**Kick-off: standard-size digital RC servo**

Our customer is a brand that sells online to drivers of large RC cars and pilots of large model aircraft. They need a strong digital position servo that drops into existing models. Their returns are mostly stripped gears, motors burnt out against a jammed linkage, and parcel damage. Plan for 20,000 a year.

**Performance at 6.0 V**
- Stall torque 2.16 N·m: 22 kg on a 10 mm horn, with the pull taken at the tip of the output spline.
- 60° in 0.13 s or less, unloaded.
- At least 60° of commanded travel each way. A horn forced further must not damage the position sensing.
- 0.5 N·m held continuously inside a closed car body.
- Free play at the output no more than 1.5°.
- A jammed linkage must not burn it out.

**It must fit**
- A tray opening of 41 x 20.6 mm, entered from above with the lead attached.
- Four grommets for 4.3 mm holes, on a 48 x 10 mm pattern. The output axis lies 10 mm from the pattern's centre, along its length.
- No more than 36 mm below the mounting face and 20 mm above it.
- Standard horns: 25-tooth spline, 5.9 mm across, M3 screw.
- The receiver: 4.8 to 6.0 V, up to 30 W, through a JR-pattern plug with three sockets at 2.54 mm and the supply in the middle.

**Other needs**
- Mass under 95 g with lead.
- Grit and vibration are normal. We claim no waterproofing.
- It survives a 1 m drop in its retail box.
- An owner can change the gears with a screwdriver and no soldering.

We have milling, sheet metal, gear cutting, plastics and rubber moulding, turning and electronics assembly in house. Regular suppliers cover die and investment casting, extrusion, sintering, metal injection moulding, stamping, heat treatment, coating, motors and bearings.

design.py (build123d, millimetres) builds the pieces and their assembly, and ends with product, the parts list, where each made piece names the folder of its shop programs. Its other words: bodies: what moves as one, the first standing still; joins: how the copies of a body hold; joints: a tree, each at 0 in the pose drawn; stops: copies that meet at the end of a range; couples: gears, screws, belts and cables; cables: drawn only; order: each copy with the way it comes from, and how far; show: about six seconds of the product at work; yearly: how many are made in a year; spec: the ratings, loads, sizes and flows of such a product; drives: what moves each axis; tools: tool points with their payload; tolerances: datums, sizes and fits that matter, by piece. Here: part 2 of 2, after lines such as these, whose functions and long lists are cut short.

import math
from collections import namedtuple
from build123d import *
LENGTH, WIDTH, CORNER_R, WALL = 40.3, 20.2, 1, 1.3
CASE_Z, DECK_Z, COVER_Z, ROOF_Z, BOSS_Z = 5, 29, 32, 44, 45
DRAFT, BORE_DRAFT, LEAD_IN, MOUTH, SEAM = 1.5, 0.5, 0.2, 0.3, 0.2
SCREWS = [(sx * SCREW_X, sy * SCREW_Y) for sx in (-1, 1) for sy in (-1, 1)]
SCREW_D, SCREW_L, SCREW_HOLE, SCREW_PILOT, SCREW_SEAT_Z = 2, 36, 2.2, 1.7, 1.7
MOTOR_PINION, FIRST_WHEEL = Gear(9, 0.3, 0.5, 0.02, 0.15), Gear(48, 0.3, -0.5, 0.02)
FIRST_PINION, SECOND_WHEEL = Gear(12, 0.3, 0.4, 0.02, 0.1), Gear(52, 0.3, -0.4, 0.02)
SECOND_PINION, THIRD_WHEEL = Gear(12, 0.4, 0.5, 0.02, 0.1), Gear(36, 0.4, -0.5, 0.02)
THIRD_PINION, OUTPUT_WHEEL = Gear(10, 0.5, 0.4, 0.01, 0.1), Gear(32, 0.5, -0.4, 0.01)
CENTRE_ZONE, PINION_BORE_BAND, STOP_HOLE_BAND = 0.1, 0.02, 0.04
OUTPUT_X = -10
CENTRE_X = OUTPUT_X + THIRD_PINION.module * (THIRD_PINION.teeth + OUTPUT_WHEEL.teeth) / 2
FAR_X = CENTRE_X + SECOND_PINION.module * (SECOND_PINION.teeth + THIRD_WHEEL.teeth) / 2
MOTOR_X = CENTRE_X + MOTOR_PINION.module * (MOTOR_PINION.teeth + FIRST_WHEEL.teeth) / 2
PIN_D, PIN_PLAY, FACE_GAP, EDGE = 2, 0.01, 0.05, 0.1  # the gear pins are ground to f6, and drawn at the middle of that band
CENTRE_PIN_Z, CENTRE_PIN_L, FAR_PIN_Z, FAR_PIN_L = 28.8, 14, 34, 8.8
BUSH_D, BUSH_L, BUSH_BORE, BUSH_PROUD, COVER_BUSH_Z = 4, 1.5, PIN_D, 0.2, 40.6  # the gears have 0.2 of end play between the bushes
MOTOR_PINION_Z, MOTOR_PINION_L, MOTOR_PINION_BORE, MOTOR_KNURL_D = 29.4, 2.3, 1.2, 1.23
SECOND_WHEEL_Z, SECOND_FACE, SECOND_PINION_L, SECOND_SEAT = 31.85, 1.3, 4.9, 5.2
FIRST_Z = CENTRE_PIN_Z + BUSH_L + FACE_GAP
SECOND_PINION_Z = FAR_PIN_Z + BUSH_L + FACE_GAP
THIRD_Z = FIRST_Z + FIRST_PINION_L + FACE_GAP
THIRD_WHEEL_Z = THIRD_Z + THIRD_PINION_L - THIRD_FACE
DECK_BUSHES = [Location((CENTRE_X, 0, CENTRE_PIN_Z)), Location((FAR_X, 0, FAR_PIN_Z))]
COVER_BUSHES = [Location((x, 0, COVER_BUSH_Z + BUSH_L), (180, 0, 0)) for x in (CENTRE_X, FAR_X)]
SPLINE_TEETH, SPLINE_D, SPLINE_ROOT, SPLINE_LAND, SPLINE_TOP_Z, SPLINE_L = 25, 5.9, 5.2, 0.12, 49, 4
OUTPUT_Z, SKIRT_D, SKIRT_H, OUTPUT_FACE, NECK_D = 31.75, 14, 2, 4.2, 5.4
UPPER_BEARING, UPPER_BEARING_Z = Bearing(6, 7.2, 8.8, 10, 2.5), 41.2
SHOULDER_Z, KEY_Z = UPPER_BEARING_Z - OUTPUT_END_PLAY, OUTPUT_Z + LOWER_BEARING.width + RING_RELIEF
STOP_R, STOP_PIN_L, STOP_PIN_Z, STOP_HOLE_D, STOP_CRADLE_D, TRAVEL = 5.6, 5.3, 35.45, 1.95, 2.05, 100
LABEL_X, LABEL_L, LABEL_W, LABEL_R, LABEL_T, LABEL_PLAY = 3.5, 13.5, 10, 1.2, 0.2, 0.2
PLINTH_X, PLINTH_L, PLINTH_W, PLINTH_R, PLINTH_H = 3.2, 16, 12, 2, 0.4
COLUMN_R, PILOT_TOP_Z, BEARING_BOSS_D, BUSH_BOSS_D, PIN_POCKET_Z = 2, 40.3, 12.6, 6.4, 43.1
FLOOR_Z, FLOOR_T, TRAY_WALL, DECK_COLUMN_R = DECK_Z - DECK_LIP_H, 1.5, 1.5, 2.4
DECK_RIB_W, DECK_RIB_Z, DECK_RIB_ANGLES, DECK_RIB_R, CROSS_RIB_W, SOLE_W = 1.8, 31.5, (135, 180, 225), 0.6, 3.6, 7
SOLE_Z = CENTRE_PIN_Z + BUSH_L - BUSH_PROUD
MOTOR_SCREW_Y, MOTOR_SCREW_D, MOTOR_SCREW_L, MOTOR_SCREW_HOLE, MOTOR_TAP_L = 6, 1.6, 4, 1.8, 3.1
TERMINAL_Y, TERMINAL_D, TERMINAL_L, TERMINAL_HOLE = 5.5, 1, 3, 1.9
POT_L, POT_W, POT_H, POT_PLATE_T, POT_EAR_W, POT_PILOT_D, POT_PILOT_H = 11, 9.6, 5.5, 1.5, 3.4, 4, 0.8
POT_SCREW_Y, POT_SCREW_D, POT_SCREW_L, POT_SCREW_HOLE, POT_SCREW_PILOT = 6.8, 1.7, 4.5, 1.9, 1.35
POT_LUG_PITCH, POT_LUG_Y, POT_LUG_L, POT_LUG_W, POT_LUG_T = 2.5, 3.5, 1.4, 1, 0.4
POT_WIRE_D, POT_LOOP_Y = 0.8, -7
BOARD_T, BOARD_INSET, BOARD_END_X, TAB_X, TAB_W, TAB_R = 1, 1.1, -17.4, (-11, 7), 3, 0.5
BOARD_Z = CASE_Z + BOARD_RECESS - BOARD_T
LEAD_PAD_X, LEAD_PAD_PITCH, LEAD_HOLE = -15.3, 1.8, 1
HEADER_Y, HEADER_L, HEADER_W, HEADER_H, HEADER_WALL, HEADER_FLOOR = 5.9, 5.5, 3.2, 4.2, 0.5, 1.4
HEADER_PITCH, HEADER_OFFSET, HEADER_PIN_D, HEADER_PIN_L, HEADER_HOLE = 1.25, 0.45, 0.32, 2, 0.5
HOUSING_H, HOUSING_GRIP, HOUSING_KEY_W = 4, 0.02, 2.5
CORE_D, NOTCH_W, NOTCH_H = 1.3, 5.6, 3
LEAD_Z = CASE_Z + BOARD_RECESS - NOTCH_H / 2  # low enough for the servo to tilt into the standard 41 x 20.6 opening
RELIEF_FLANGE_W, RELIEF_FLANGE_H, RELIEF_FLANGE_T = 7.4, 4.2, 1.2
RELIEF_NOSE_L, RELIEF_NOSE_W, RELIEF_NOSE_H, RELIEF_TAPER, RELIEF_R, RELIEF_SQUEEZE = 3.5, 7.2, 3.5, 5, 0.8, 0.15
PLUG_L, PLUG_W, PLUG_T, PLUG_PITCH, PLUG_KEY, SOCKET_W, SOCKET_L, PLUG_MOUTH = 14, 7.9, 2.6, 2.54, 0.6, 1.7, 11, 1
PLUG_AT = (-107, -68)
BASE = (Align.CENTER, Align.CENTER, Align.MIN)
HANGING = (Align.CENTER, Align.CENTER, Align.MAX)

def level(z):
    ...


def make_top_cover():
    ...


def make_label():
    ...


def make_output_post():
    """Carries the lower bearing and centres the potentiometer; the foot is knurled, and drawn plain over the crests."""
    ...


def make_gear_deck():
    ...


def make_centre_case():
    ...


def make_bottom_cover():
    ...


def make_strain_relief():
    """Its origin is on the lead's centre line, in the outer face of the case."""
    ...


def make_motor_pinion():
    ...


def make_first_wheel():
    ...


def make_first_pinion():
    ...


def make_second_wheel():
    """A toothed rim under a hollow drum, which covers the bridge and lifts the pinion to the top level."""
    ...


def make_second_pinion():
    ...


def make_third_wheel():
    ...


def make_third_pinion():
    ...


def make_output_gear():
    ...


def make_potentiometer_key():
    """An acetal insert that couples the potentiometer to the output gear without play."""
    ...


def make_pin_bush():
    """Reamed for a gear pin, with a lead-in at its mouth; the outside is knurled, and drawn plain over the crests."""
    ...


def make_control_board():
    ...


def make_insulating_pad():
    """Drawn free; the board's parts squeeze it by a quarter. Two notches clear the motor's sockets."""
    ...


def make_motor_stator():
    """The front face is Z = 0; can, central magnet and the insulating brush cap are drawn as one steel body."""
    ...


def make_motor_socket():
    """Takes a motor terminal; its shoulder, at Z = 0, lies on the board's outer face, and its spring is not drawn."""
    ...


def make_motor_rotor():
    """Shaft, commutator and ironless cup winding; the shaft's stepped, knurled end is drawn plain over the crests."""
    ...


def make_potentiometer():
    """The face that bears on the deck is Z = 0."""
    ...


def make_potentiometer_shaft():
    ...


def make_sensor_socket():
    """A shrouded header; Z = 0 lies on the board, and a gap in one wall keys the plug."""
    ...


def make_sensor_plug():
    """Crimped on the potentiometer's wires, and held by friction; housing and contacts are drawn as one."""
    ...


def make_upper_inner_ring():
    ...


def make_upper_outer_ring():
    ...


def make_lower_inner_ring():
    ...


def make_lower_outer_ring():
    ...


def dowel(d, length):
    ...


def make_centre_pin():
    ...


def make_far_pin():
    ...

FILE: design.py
def make_stop_pin():
    """Its knurled end is drawn plain over the crests."""
    return dowel(PIN_D, STOP_PIN_L)


def pan_screw(d, length, head_d, head_h, point_d, point_l):
    with BuildPart() as screw:
        Cylinder(head_d / 2, head_h, align=BASE)
        fillet(screw.edges().group_by(Axis.Z)[-1], head_h / 2)
        with BuildSketch(level(head_h)):
            Rectangle(head_d / 2, d / 4)
            Rectangle(d / 4, head_d / 2)
        extrude(amount=-head_h / 2, mode=Mode.SUBTRACT)
        Cylinder(d / 2, length - point_l, align=HANGING)
        with Locations((0, 0, -length)):
            Cone(point_d / 2, d / 2, point_l, align=BASE)
    return screw.part


def make_case_screw():
    return pan_screw(SCREW_D, SCREW_L, 3.8, 1.66, 0.4, 1.6)


def make_motor_screw():
    return pan_screw(MOTOR_SCREW_D, MOTOR_SCREW_L, 3.2, 1.3, 1.2, 0.2)


def make_potentiometer_screw():
    return pan_screw(POT_SCREW_D, POT_SCREW_L, 3.2, 1.41, 0.3, 1.36)


def make_plug():
    """Keyed by two chamfers; the lead enters at X = 0."""
    with BuildPart() as plug:
        Box(PLUG_L, PLUG_W, PLUG_T, align=(Align.MIN, Align.CENTER, Align.MIN))
        chamfer(plug.edges().filter_by(Axis.X).group_by(Axis.Z)[0], PLUG_KEY)
        with Locations((0, 0, PLUG_T / 2)):
            with GridLocations(0, PLUG_PITCH, 1, 3):
                Box(2 * (PLUG_L - PLUG_MOUTH), SOCKET_W, SOCKET_W, mode=Mode.SUBTRACT)
                Box(2 * PLUG_L, PLUG_MOUTH, PLUG_MOUTH, mode=Mode.SUBTRACT)
        with Locations((PLUG_L / 2, 0, PLUG_T)):
            with GridLocations(0, PLUG_PITCH, 1, 3):
                Box(PLUG_L / 4, SOCKET_W, PLUG_T / 2, mode=Mode.SUBTRACT)
    return plug.part


def make_plug_contact():
    with BuildPart() as contact:
        Box(SOCKET_L, SOCKET_W, SOCKET_W, align=(Align.MAX, Align.CENTER, Align.CENTER))
        Box(SOCKET_L, 0.64, 0.64, mode=Mode.SUBTRACT)
    return contact.part


LYING = Location((0, 0, WIDTH / 2), (90, 0, 0))
UP, DOWN = [0, -1, 0], [0, 1, 0]


def at(x, y, z, turn=0, flipped=False):
    return LYING * Location((x, y, z), (180 * flipped, 0, turn))


def point(x, y, z):
    return [x, -z, y + WIDTH / 2]


def meshed(turn, gear, mate, toward):
    """How far mate is turned so that it meshes with gear, which is turned by turn and has mate in the direction toward."""
    return (toward + 180 + 180 / mate.teeth - (turn - toward) * gear.teeth / mate.teeth) % (360 / mate.teeth)


THIRD_TURN = meshed(0, OUTPUT_WHEEL, THIRD_PINION, 0)
SECOND_TURN = meshed(THIRD_TURN, THIRD_WHEEL, SECOND_PINION, 0)
FIRST_TURN = meshed(SECOND_TURN, SECOND_WHEEL, FIRST_PINION, 180)
ROTOR_TURN = meshed(FIRST_TURN, FIRST_WHEEL, MOTOR_PINION, 0)
PLUG_PLACE = Location((*PLUG_AT, 0))

if __name__ == "__main__":
    bush, case_screw, motor_screw, pot_screw = make_pin_bush(), make_case_screw(), make_motor_screw(), make_potentiometer_screw()
    contact, motor_socket = make_plug_contact(), make_motor_socket()
    assembly = Compound(children=[
        LYING * make_gear_deck(),  # Gear deck-1
        LYING * make_centre_case(),  # Centre case-1
        LYING * make_top_cover(),  # Top cover-1
        LYING * make_bottom_cover(),  # Bottom cover-1
        at(LABEL_X, 0, ROOF_Z + PLINTH_H - LABEL_T) * make_label(),  # Label-1
        *[at(x, y, SCREW_SEAT_Z, flipped=True) * case_screw for x, y in SCREWS],  # Case screw
        at(MOTOR_X, 0, FLOOR_Z) * make_motor_stator(),  # Motor stator-1
        at(MOTOR_X, 0, FLOOR_Z) * make_motor_rotor(),  # Motor rotor-1
        *[at(MOTOR_X, y, FLOOR_Z + FLOOR_T) * motor_screw for y in (-MOTOR_SCREW_Y, MOTOR_SCREW_Y)],  # Motor screw
        at(MOTOR_X, 0, MOTOR_PINION_Z, ROTOR_TURN) * make_motor_pinion(),  # Motor pinion-1
        at(CENTRE_X, 0, FIRST_Z, FIRST_TURN) * make_first_wheel(),  # First wheel-1
        at(CENTRE_X, 0, FIRST_Z, FIRST_TURN) * make_first_pinion(),  # First pinion-1
        at(FAR_X, 0, SECOND_WHEEL_Z, SECOND_TURN) * make_second_wheel(),  # Second wheel-1
        at(FAR_X, 0, SECOND_PINION_Z, SECOND_TURN) * make_second_pinion(),  # Second pinion-1
        at(CENTRE_X, 0, THIRD_WHEEL_Z, THIRD_TURN) * make_third_wheel(),  # Third wheel-1
        at(CENTRE_X, 0, THIRD_Z, THIRD_TURN) * make_third_pinion(),  # Third pinion-1
        at(OUTPUT_X, 0, OUTPUT_Z) * make_output_gear(),  # Output gear-1
        at(OUTPUT_X - STOP_R, 0, STOP_PIN_Z) * make_stop_pin(),  # Stop pin-1
        at(CENTRE_X, 0, CENTRE_PIN_Z) * make_centre_pin(),  # Centre pin-1
        at(FAR_X, 0, FAR_PIN_Z) * make_far_pin(),  # Far pin-1
        *[LYING * place * bush for place in DECK_BUSHES + COVER_BUSHES],  # Pin bush
        at(OUTPUT_X, 0, FLOOR_Z) * make_output_post(),  # Output post-1
        at(OUTPUT_X, 0, OUTPUT_Z) * make_lower_inner_ring(),  # Lower inner ring-1
        at(OUTPUT_X, 0, OUTPUT_Z) * make_lower_outer_ring(),  # Lower outer ring-1
        at(OUTPUT_X, 0, UPPER_BEARING_Z) * make_upper_inner_ring(),  # Upper inner ring-1
        at(OUTPUT_X, 0, UPPER_BEARING_Z) * make_upper_outer_ring(),  # Upper outer ring-1
        at(OUTPUT_X, 0, FLOOR_Z) * make_potentiometer(),  # Potentiometer-1
        at(OUTPUT_X, 0, FLOOR_Z) * make_potentiometer_shaft(),  # Potentiometer shaft-1
        at(OUTPUT_X, 0, KEY_Z) * make_potentiometer_key(),  # Potentiometer key-1
        *[at(OUTPUT_X, y, FLOOR_Z - POT_PLATE_T, flipped=True) * pot_screw for y in (-POT_SCREW_Y, POT_SCREW_Y)],  # Potentiometer screw
        at(0, 0, BOARD_Z) * make_control_board(),  # Control board-1
        *[at(MOTOR_X, y, BOARD_Z) * motor_socket for y in (-TERMINAL_Y, TERMINAL_Y)],  # Motor socket
        at(OUTPUT_X, HEADER_Y, BOARD_Z + BOARD_T) * make_sensor_socket(),  # Sensor socket-1
        at(OUTPUT_X, HEADER_Y, BOARD_Z + BOARD_T + HEADER_FLOOR) * make_sensor_plug(),  # Sensor plug-1
        at(0, 0, WALL) * make_insulating_pad(),  # Insulating pad-1
        at(-LENGTH / 2, 0, LEAD_Z) * make_strain_relief(),  # Strain relief-1
        PLUG_PLACE * make_plug(),  # Plug-1
        *[PLUG_PLACE * Pos(PLUG_L - PLUG_MOUTH, k * PLUG_PITCH, PLUG_T / 2) * contact for k in (-1, 0, 1)],  # Plug contact
    ])

# The lead's centre line beyond the strain relief: place, heading, and the ribbon's lean from upright
LEAD_RUN = [((-40, -5.2, 10.5), (-1, -0.12, 0.04), 0), ((-56, -9, 11), (-1, -0.4, -0.05), 0), ((-70, -18, 6.7), (-1, -0.9, -0.4), 0),
            ((-81, -34, 3), (-0.5, -1, -0.15), 0), ((-90, -47.5, 2.1), (-1, -0.7, 0), 10), ((-104, -53, 2), (-1, 0, 0), 15),
            ((-134, -38, 2), (-1, 0.2, 0), 20), ((-152, -53, 1.9), (0, -1, 0), 30), ((-137, PLUG_AT[1], 1.6), (1, 0, 0), 55),
            ((PLUG_AT[0] - PLUG_L, PLUG_AT[1], PLUG_T / 2), (1, 0, 0), 90)]


def lead_core(k, colour):
    """One core of the ribbon from its pad on the board's outer face to its socket; k is 1 for the upper one."""
    way = [[point(LEAD_PAD_X, k * LEAD_PAD_PITCH, BOARD_Z - CORE_D / 2), [-1, 0, -0.4 * k]],
           [point(WALL + RELIEF_FLANGE_T - LENGTH / 2, k * CORE_D, LEAD_Z), [-1, 0, 0]],
           [point(-LENGTH / 2 - RELIEF_NOSE_L, k * CORE_D, LEAD_Z), [-1, 0, 0]]]
    for place, heading, lean in LEAD_RUN:
        ahead = Vector(heading).normalized()
        side = ahead.cross(Vector(0, 0, 1)).normalized()
        across = side.cross(ahead) * math.cos(math.radians(lean)) + side * math.sin(math.radians(lean))
        way.append([list(Vector(place) + across * k * CORE_D), list(ahead)])
    for depth in (0, PLUG_L - PLUG_MOUTH - SOCKET_L):
        way.append([[PLUG_AT[0] + depth, PLUG_AT[1] - k * PLUG_PITCH, PLUG_T / 2], [1, 0, 0]])
    return {"d": CORE_D, "finish": colour, "through": [["case", *stop] for stop in way]}


def pot_wire(k, colour):
    """From a lug of the potentiometer to the sensor plug, in a loop that lets the plug out of the case."""
    lug_z, plug_z = FLOOR_Z - POT_H - POT_LUG_L, BOARD_Z + BOARD_T + HEADER_FLOOR + HOUSING_H
    bend, across, back = (lug_z - plug_z) / 4, [0, 0, -1], [0, 0, 1]
    way = [(POT_LUG_PITCH, POT_LUG_Y, 0, DOWN), (POT_LUG_PITCH, POT_LUG_Y - bend, 1, across), (HEADER_PITCH, POT_LOOP_Y + bend, 1, across),
           (HEADER_PITCH, POT_LOOP_Y, 2, DOWN), (HEADER_PITCH, POT_LOOP_Y + bend, 3, back), (HEADER_PITCH, HEADER_Y - bend, 3, back), (HEADER_PITCH, HEADER_Y, 4, DOWN)]
    return {"d": POT_WIRE_D, "finish": colour, "through": [["case", point(OUTPUT_X + k * pitch, y, lug_z - n * bend), heading] for pitch, y, n, heading in way]}


def hinge(name, body, x, z, **more):
    return {"name": name, "type": "hinge", "on": "case", "moves": body, "at": point(x, 0, z), "axis": UP, **more}


def stage(follows, drive, small, large, between):
    return {"follows": follows, "drive": drive, "ratio": -large.teeth / small.teeth, "between": between}


def put(copies, way, travel):
    return {"put": copies, "from": way, "travel": travel}


def last_centres(face, seat_z, bush_z, far_end):
    """The centre pin's bush is placed from the output's seat; a bore at the train's far end clocks the piece."""
    return {"datums": [face, [OUTPUT_X, 0, seat_z + MOUTH], far_end],
            "features": [{"at": [CENTRE_X, 0, bush_z + BUSH_L / 2], "position": CENTRE_ZONE}]}


def copies(name, count):
    return [f"{name}-{n + 1}" for n in range(count)]


NYLON = {"material": "PA6-GF30", "finish": "#2b2c30 plastic"}
GEAR_STEEL = {"material": "case-hardening steel 16MnCr5", "finish": "steel"}
MOTOR = "coreless DC motor 17 x 22, 6 V 5.2 A stall, 20000 rpm, 15 mN m, bonded NdFeB magnet, knurled shaft, 3 mm terminal pins"
POT = "servo potentiometer 5 kOhm, 220 degrees, with 30 mm wires"
PLUG = "JR servo plug, 3 crimp sockets at 2.54"
UPPER, LOWER = "ball bearing MR106 6x10x2.5", "ball bearing MR126 6x12x3"
DOWEL = {"material": "bearing steel 100Cr6", "finish": "steel"}

product = {
    "name": "Digital RC servo, 22 kg cm",
    "yearly": 20000,
    "pieces": {
        "Top cover": {"folder": "top_cover", **NYLON},
        "Gear deck": {"folder": "gear_deck", **NYLON},
        "Bottom cover": {"folder": "bottom_cover", **NYLON},
        "Centre case": {"folder": "centre_case", "material": "aluminium 6063-T6", "finish": "#e8862a anodised aluminium"},
        "Label": {"folder": "label", "material": "PET", "finish": "#f2b010 plastic"},
        "Motor pinion": {"folder": "motor_pinion", "material": "brass C360", "finish": "brass"},
        "First wheel": {"folder": "first_wheel", **GEAR_STEEL},
        "First pinion": {"folder": "first_pinion", **GEAR_STEEL},
        "Second wheel": {"folder": "second_wheel", **GEAR_STEEL},
        "Second pinion": {"folder": "second_pinion", **GEAR_STEEL},
        "Third wheel": {"folder": "third_wheel", **GEAR_STEEL},
        "Third pinion": {"folder": "third_pinion", **GEAR_STEEL},
        "Output gear": {"folder": "output_gear", **GEAR_STEEL},
        "Pin bush": {"folder": "pin_bush", "material": "brass C360", "finish": "brass"},
        "Output post": {"folder": "output_post", "material": "brass C360", "finish": "brass"},
        "Potentiometer key": {"folder": "potentiometer_key", "material": "acetal (POM)", "finish": "black plastic"},
        "Control board": {"folder": "control_board", "material": "FR4", "finish": "green plastic"},
        "Insulating pad": {"folder": "insulating_pad", "material": "foam", "finish": "black foam"},
        "Strain relief": {"folder": "strain_relief", "material": "rubber NBR", "finish": "black rubber"},
        "Motor stator": {"bought": MOTOR, "material": "steel", "finish": "zinc steel", "grams": 24,
                         "threads": [{"male": False, "d": MOTOR_SCREW_D, "pitch": 0.35, "from": [0, y, 0], "to": [0, y, -MOTOR_TAP_L]}
                                     for y in (-MOTOR_SCREW_Y, MOTOR_SCREW_Y)]},
        "Motor rotor": {"bought": MOTOR, "material": "copper", "finish": "copper", "grams": 5},
        "Motor socket": {"bought": "solder-in spring socket for 1 mm pins, 5 A, 5 mOhm", "material": "brass", "finish": "gold", "grams": 0.08},
        "Potentiometer": {"bought": POT, "material": "plastic", "finish": "dark grey plastic", "grams": 1.4},
        "Potentiometer shaft": {"bought": POT, "material": "brass", "finish": "brass", "grams": 0.3},
        "Upper inner ring": {"bought": UPPER, "material": "steel", "finish": "steel", "grams": 0.2},
        "Upper outer ring": {"bought": UPPER, "material": "steel", "finish": "steel", "grams": 0.4},
        "Lower inner ring": {"bought": LOWER, "material": "steel", "finish": "steel", "grams": 0.4},
        "Lower outer ring": {"bought": LOWER, "material": "steel", "finish": "steel", "grams": 0.85},
        "Centre pin": {"bought": f"hardened dowel pin f6 {PIN_D}x{CENTRE_PIN_L}, length within 0.05", **DOWEL, "grams": 0.34},
        "Far pin": {"bought": f"hardened dowel pin f6 {PIN_D}x{FAR_PIN_L}, length within 0.05", **DOWEL, "grams": 0.22},
        "Stop pin": {"bought": f"hardened pin {PIN_D}x{STOP_PIN_L}, length within 0.05, one end knurled", **DOWEL, "grams": 0.13},
        "Sensor socket": {"bought": "PicoBlade header 53047-0310, 3 pins at 1.25", "material": "plastic", "finish": "white plastic", "grams": 0.08},
        "Sensor plug": {"bought": "PicoBlade housing 51021-0300 with 3 crimp contacts", "material": "plastic", "finish": "white plastic", "grams": 0.06},
        "Case screw": {"bought": f"TAPPING {SCREW_D}x{SCREW_L}", "finish": "blackened steel"},
        "Motor screw": {"bought": f"ISO7045 M{MOTOR_SCREW_D}x{MOTOR_SCREW_L}"},
        "Potentiometer screw": {"bought": f"TAPPING {POT_SCREW_D}x{POT_SCREW_L}"},
        "Plug": {"bought": PLUG, "material": "plastic", "finish": "black plastic", "grams": 0.3},
        "Plug contact": {"bought": PLUG, "material": "brass", "finish": "gold", "grams": 0.1},
    },
    "bodies": {
        "case": ["Gear deck-1"],
        "output": ["Output gear-1", "Stop pin-1", "Potentiometer key-1", "Upper inner ring-1", "Lower outer ring-1", "Potentiometer shaft-1"],
        "third gear": ["Third wheel-1", "Third pinion-1"],
        "second gear": ["Second wheel-1", "Second pinion-1"],
        "first gear": ["First wheel-1", "First pinion-1"],
        "rotor": ["Motor rotor-1", "Motor pinion-1"],
    },
    "joins": [
        ["Motor pinion-1", "Motor rotor-1", "press"],
        ["First pinion-1", "First wheel-1", "press"],
        ["Second pinion-1", "Second wheel-1", "press"],
        ["Third pinion-1", "Third wheel-1", "press"],
        ["Stop pin-1", "Output gear-1", "press"],
        ["Potentiometer key-1", "Output gear-1", "press"],
        ["Lower outer ring-1", "Output gear-1", "press"],
        ["Upper outer ring-1", "Top cover-1", "press"],
        ["Gear deck-1", "Output post-1", "overmould"],
        ["Gear deck-1", "Pin bush-1", "overmould"],
        ["Gear deck-1", "Pin bush-2", "overmould"],
        ["Top cover-1", "Pin bush-3", "overmould"],
        ["Top cover-1", "Pin bush-4", "overmould"],
        *[[screw, "Motor stator-1", "glue"] for screw in copies("Motor screw", 2)],  # low-strength thread locker, which a screwdriver breaks
        *[[socket, "Control board-1", "solder"] for socket in copies("Motor socket", 2)],
        *[[socket, "Motor stator-1", "press"] for socket in copies("Motor socket", 2)],
        ["Sensor socket-1", "Control board-1", "solder"],
        ["Sensor plug-1", "Sensor socket-1", "press"],
        ["Label-1", "Top cover-1", "glue"],
        ["Insulating pad-1", "Bottom cover-1", "glue"],
    ],
    "joints": [
        hinge("output", "output", OUTPUT_X, UPPER_BEARING_Z, range=[-TRAVEL, TRAVEL]),
        hinge("third", "third gear", CENTRE_X, THIRD_WHEEL_Z),
        hinge("second", "second gear", FAR_X, SECOND_PINION_Z),
        hinge("first", "first gear", CENTRE_X, FIRST_Z),
        hinge("motor", "rotor", MOTOR_X, FLOOR_Z),
    ],
    # The controller keeps to 75 degrees each way; only a horn that is forced reaches the stops
    "stops": [{"joint": "output", "at": end, "between": ["Stop pin-1", "Top cover-1"]} for end in (-TRAVEL, TRAVEL)],
    # The meshes and the gear pins run in grease, which is not drawn
    "couples": [
        stage("third", "output", THIRD_PINION, OUTPUT_WHEEL, ["Third pinion-1", "Output gear-1"]),
        stage("second", "third", SECOND_PINION, THIRD_WHEEL, ["Second pinion-1", "Third wheel-1"]),
        stage("first", "second", FIRST_PINION, SECOND_WHEEL, ["First pinion-1", "Second wheel-1"]),
        stage("motor", "first", MOTOR_PINION, FIRST_WHEEL, ["Motor pinion-1", "First wheel-1"]),
    ],
    # Stall: 5 A behind bridge and lead give 14.2 mN m, x 222, at 92% a stage. Unloaded: 20000 rpm less 5% for friction, / 222.
    "drives": [{"joint": "output", "by": ["Motor stator-1", "Motor rotor-1"], "rated": 0.6, "peak": 2.25, "speed": 510, "brake": False}],
    # The payload is the stall rating, 22 kg on a 10 mm horn; with no horn fitted it hangs on the output gear
    "tools": [{"on": "Output gear-1", "at": point(OUTPUT_X + 10, 0, SPLINE_TOP_Z), "payload_kg": 22}],
    # Supply rail: 4.8 to 6 V from the receiver, 5 A at stall, by the red and brown cores to pads J1; it feeds the H-bridge Q1 to Q4.
    # Logic rail: 3.3 V, 20 mA, from regulator U2; it feeds controller U1 and the potentiometer.
    # Motor: driven by the bridge, its two terminals plugged into the board's sockets M1. Potentiometer: three wires and a keyed plug to J2, wiper to the 12-bit input of U1.
    # Stall: when the wiper stands still for 2 s under full drive, U1 cuts the duty back to the rated torque
    # Command: orange core to a timer input of U1. There is no brake or stop button; without supply there is no torque.
    "cables": [lead_core(1, "#3d2620 plastic"), lead_core(0, "#c4203a plastic"), lead_core(-1, "#e8933a plastic"),
               pot_wire(-1, "red plastic"), pot_wire(0, "white plastic"), pot_wire(1, "black plastic")],
    "order": [
        {"put": ["Gear deck-1"]},
        put(["Output post-1"], DOWN, 10),  # it comes moulded in
        put(["Pin bush-1", "Pin bush-2"], UP, 12),  # they come moulded in
        {"group": "motor", "steps": [{"put": ["Motor stator-1", "Motor rotor-1"]}, put(["Motor pinion-1"], UP, 6)]},
        put(["@motor"], DOWN, 10),
        put(copies("Motor screw", 2), UP, 12),
        put(["Potentiometer-1", "Potentiometer shaft-1"], DOWN, 14),
        put(copies("Potentiometer screw", 2), DOWN, 12),
        put(["Centre case-1"], DOWN, 30),
        # The lead is soldered on, and the sensor plugged in, while the board is outside; board and strain relief then go in together
        {"group": "board", "steps": [{"put": ["Control board-1"]}, put(copies("Motor socket", 2), DOWN, 6), put(["Sensor socket-1"], UP, 6), put(["Sensor plug-1"], UP, 6),
                                     put(["Strain relief-1"], DOWN, 6)]},
        put(["@board"], DOWN, 20),
        {"group": "first gear", "steps": [{"put": ["First wheel-1"]}, put(["First pinion-1"], UP, 5)]},
        {"put": ["@first gear"], "path": [[0, -1.75, 0], [0, 0, 22]]},
        put(["Centre pin-1", "Far pin-1"], UP, 16),
        {"group": "second gear", "steps": [{"put": ["Second wheel-1"]}, put(["Second pinion-1"], UP, 6)]},
        put(["@second gear"], UP, 14),
        {"group": "output gear", "steps": [{"put": ["Output gear-1"]}, put(["Stop pin-1"], UP, 16), put(["Potentiometer key-1"], DOWN, 8),
                                           put(["Lower inner ring-1", "Lower outer ring-1"], DOWN, 5)]},
        put(["@output gear"], UP, 12),
        {"group": "third gear", "steps": [{"put": ["Third pinion-1"]}, put(["Third wheel-1"], UP, 5)]},
        put(["@third gear"], UP, 18),
        {"group": "top cover", "steps": [{"put": ["Top cover-1"]}, put(["Pin bush-3", "Pin bush-4"], DOWN, 14),  # they come moulded in
                                         put(["Upper inner ring-1", "Upper outer ring-1"], DOWN, 14)]},
        put(["@top cover"], UP, 20),
        {"group": "bottom cover", "steps": [{"put": ["Bottom cover-1"]}, put(["Insulating pad-1"], UP, 8)]},
        put(["@bottom cover"], DOWN, 10),
        put(copies("Case screw", 4), DOWN, 40),
        put(["Label-1"], UP, 8),
        # The lead comes with its plug crimped on, and is bonded into the strain relief before that goes in
        {"put": ["Plug-1", *copies("Plug contact", 3)], "from": [0, 0, 1], "travel": 10},
    ],
    "show": [{"move": {"output": 75}, "seconds": 1.2}, {"move": {"output": -75}, "seconds": 2},
             {"move": {"output": 30}, "seconds": 1.4}, {"move": {"output": -30}, "seconds": 0.8}, {"move": {"output": 0}, "seconds": 0.6}],
    # The last stage's centres are gauged in both mouldings; the holes that take a knurl are drilled to close limits
    "tolerances": {
        "Gear deck": last_centres([0, SOLE_W, FLOOR_Z], SOLE_Z, CENTRE_PIN_Z, [MOTOR_X, 0, FLOOR_Z + MOUTH]),
        "Top cover": last_centres([0, (WIDTH - WALL) / 2, COVER_Z], UPPER_BEARING_Z, COVER_BUSH_Z, [FAR_X, 0, PIN_POCKET_Z - MOUTH]),
        "Motor pinion": {"features": [{"at": [0, 0, MOTOR_PINION_L / 2], "size": [0, PINION_BORE_BAND]}]},
        "Output gear": {"features": [{"at": [-STOP_R, 0, STOP_PIN_Z - OUTPUT_Z + PIN_D / 2], "size": [0, STOP_HOLE_BAND]}]},
    },
    "spec": {"grams": 79, "volts": 6, "watts": 30, "loads": [{"joint": "output", "newton_metres": 2.16}]},
}
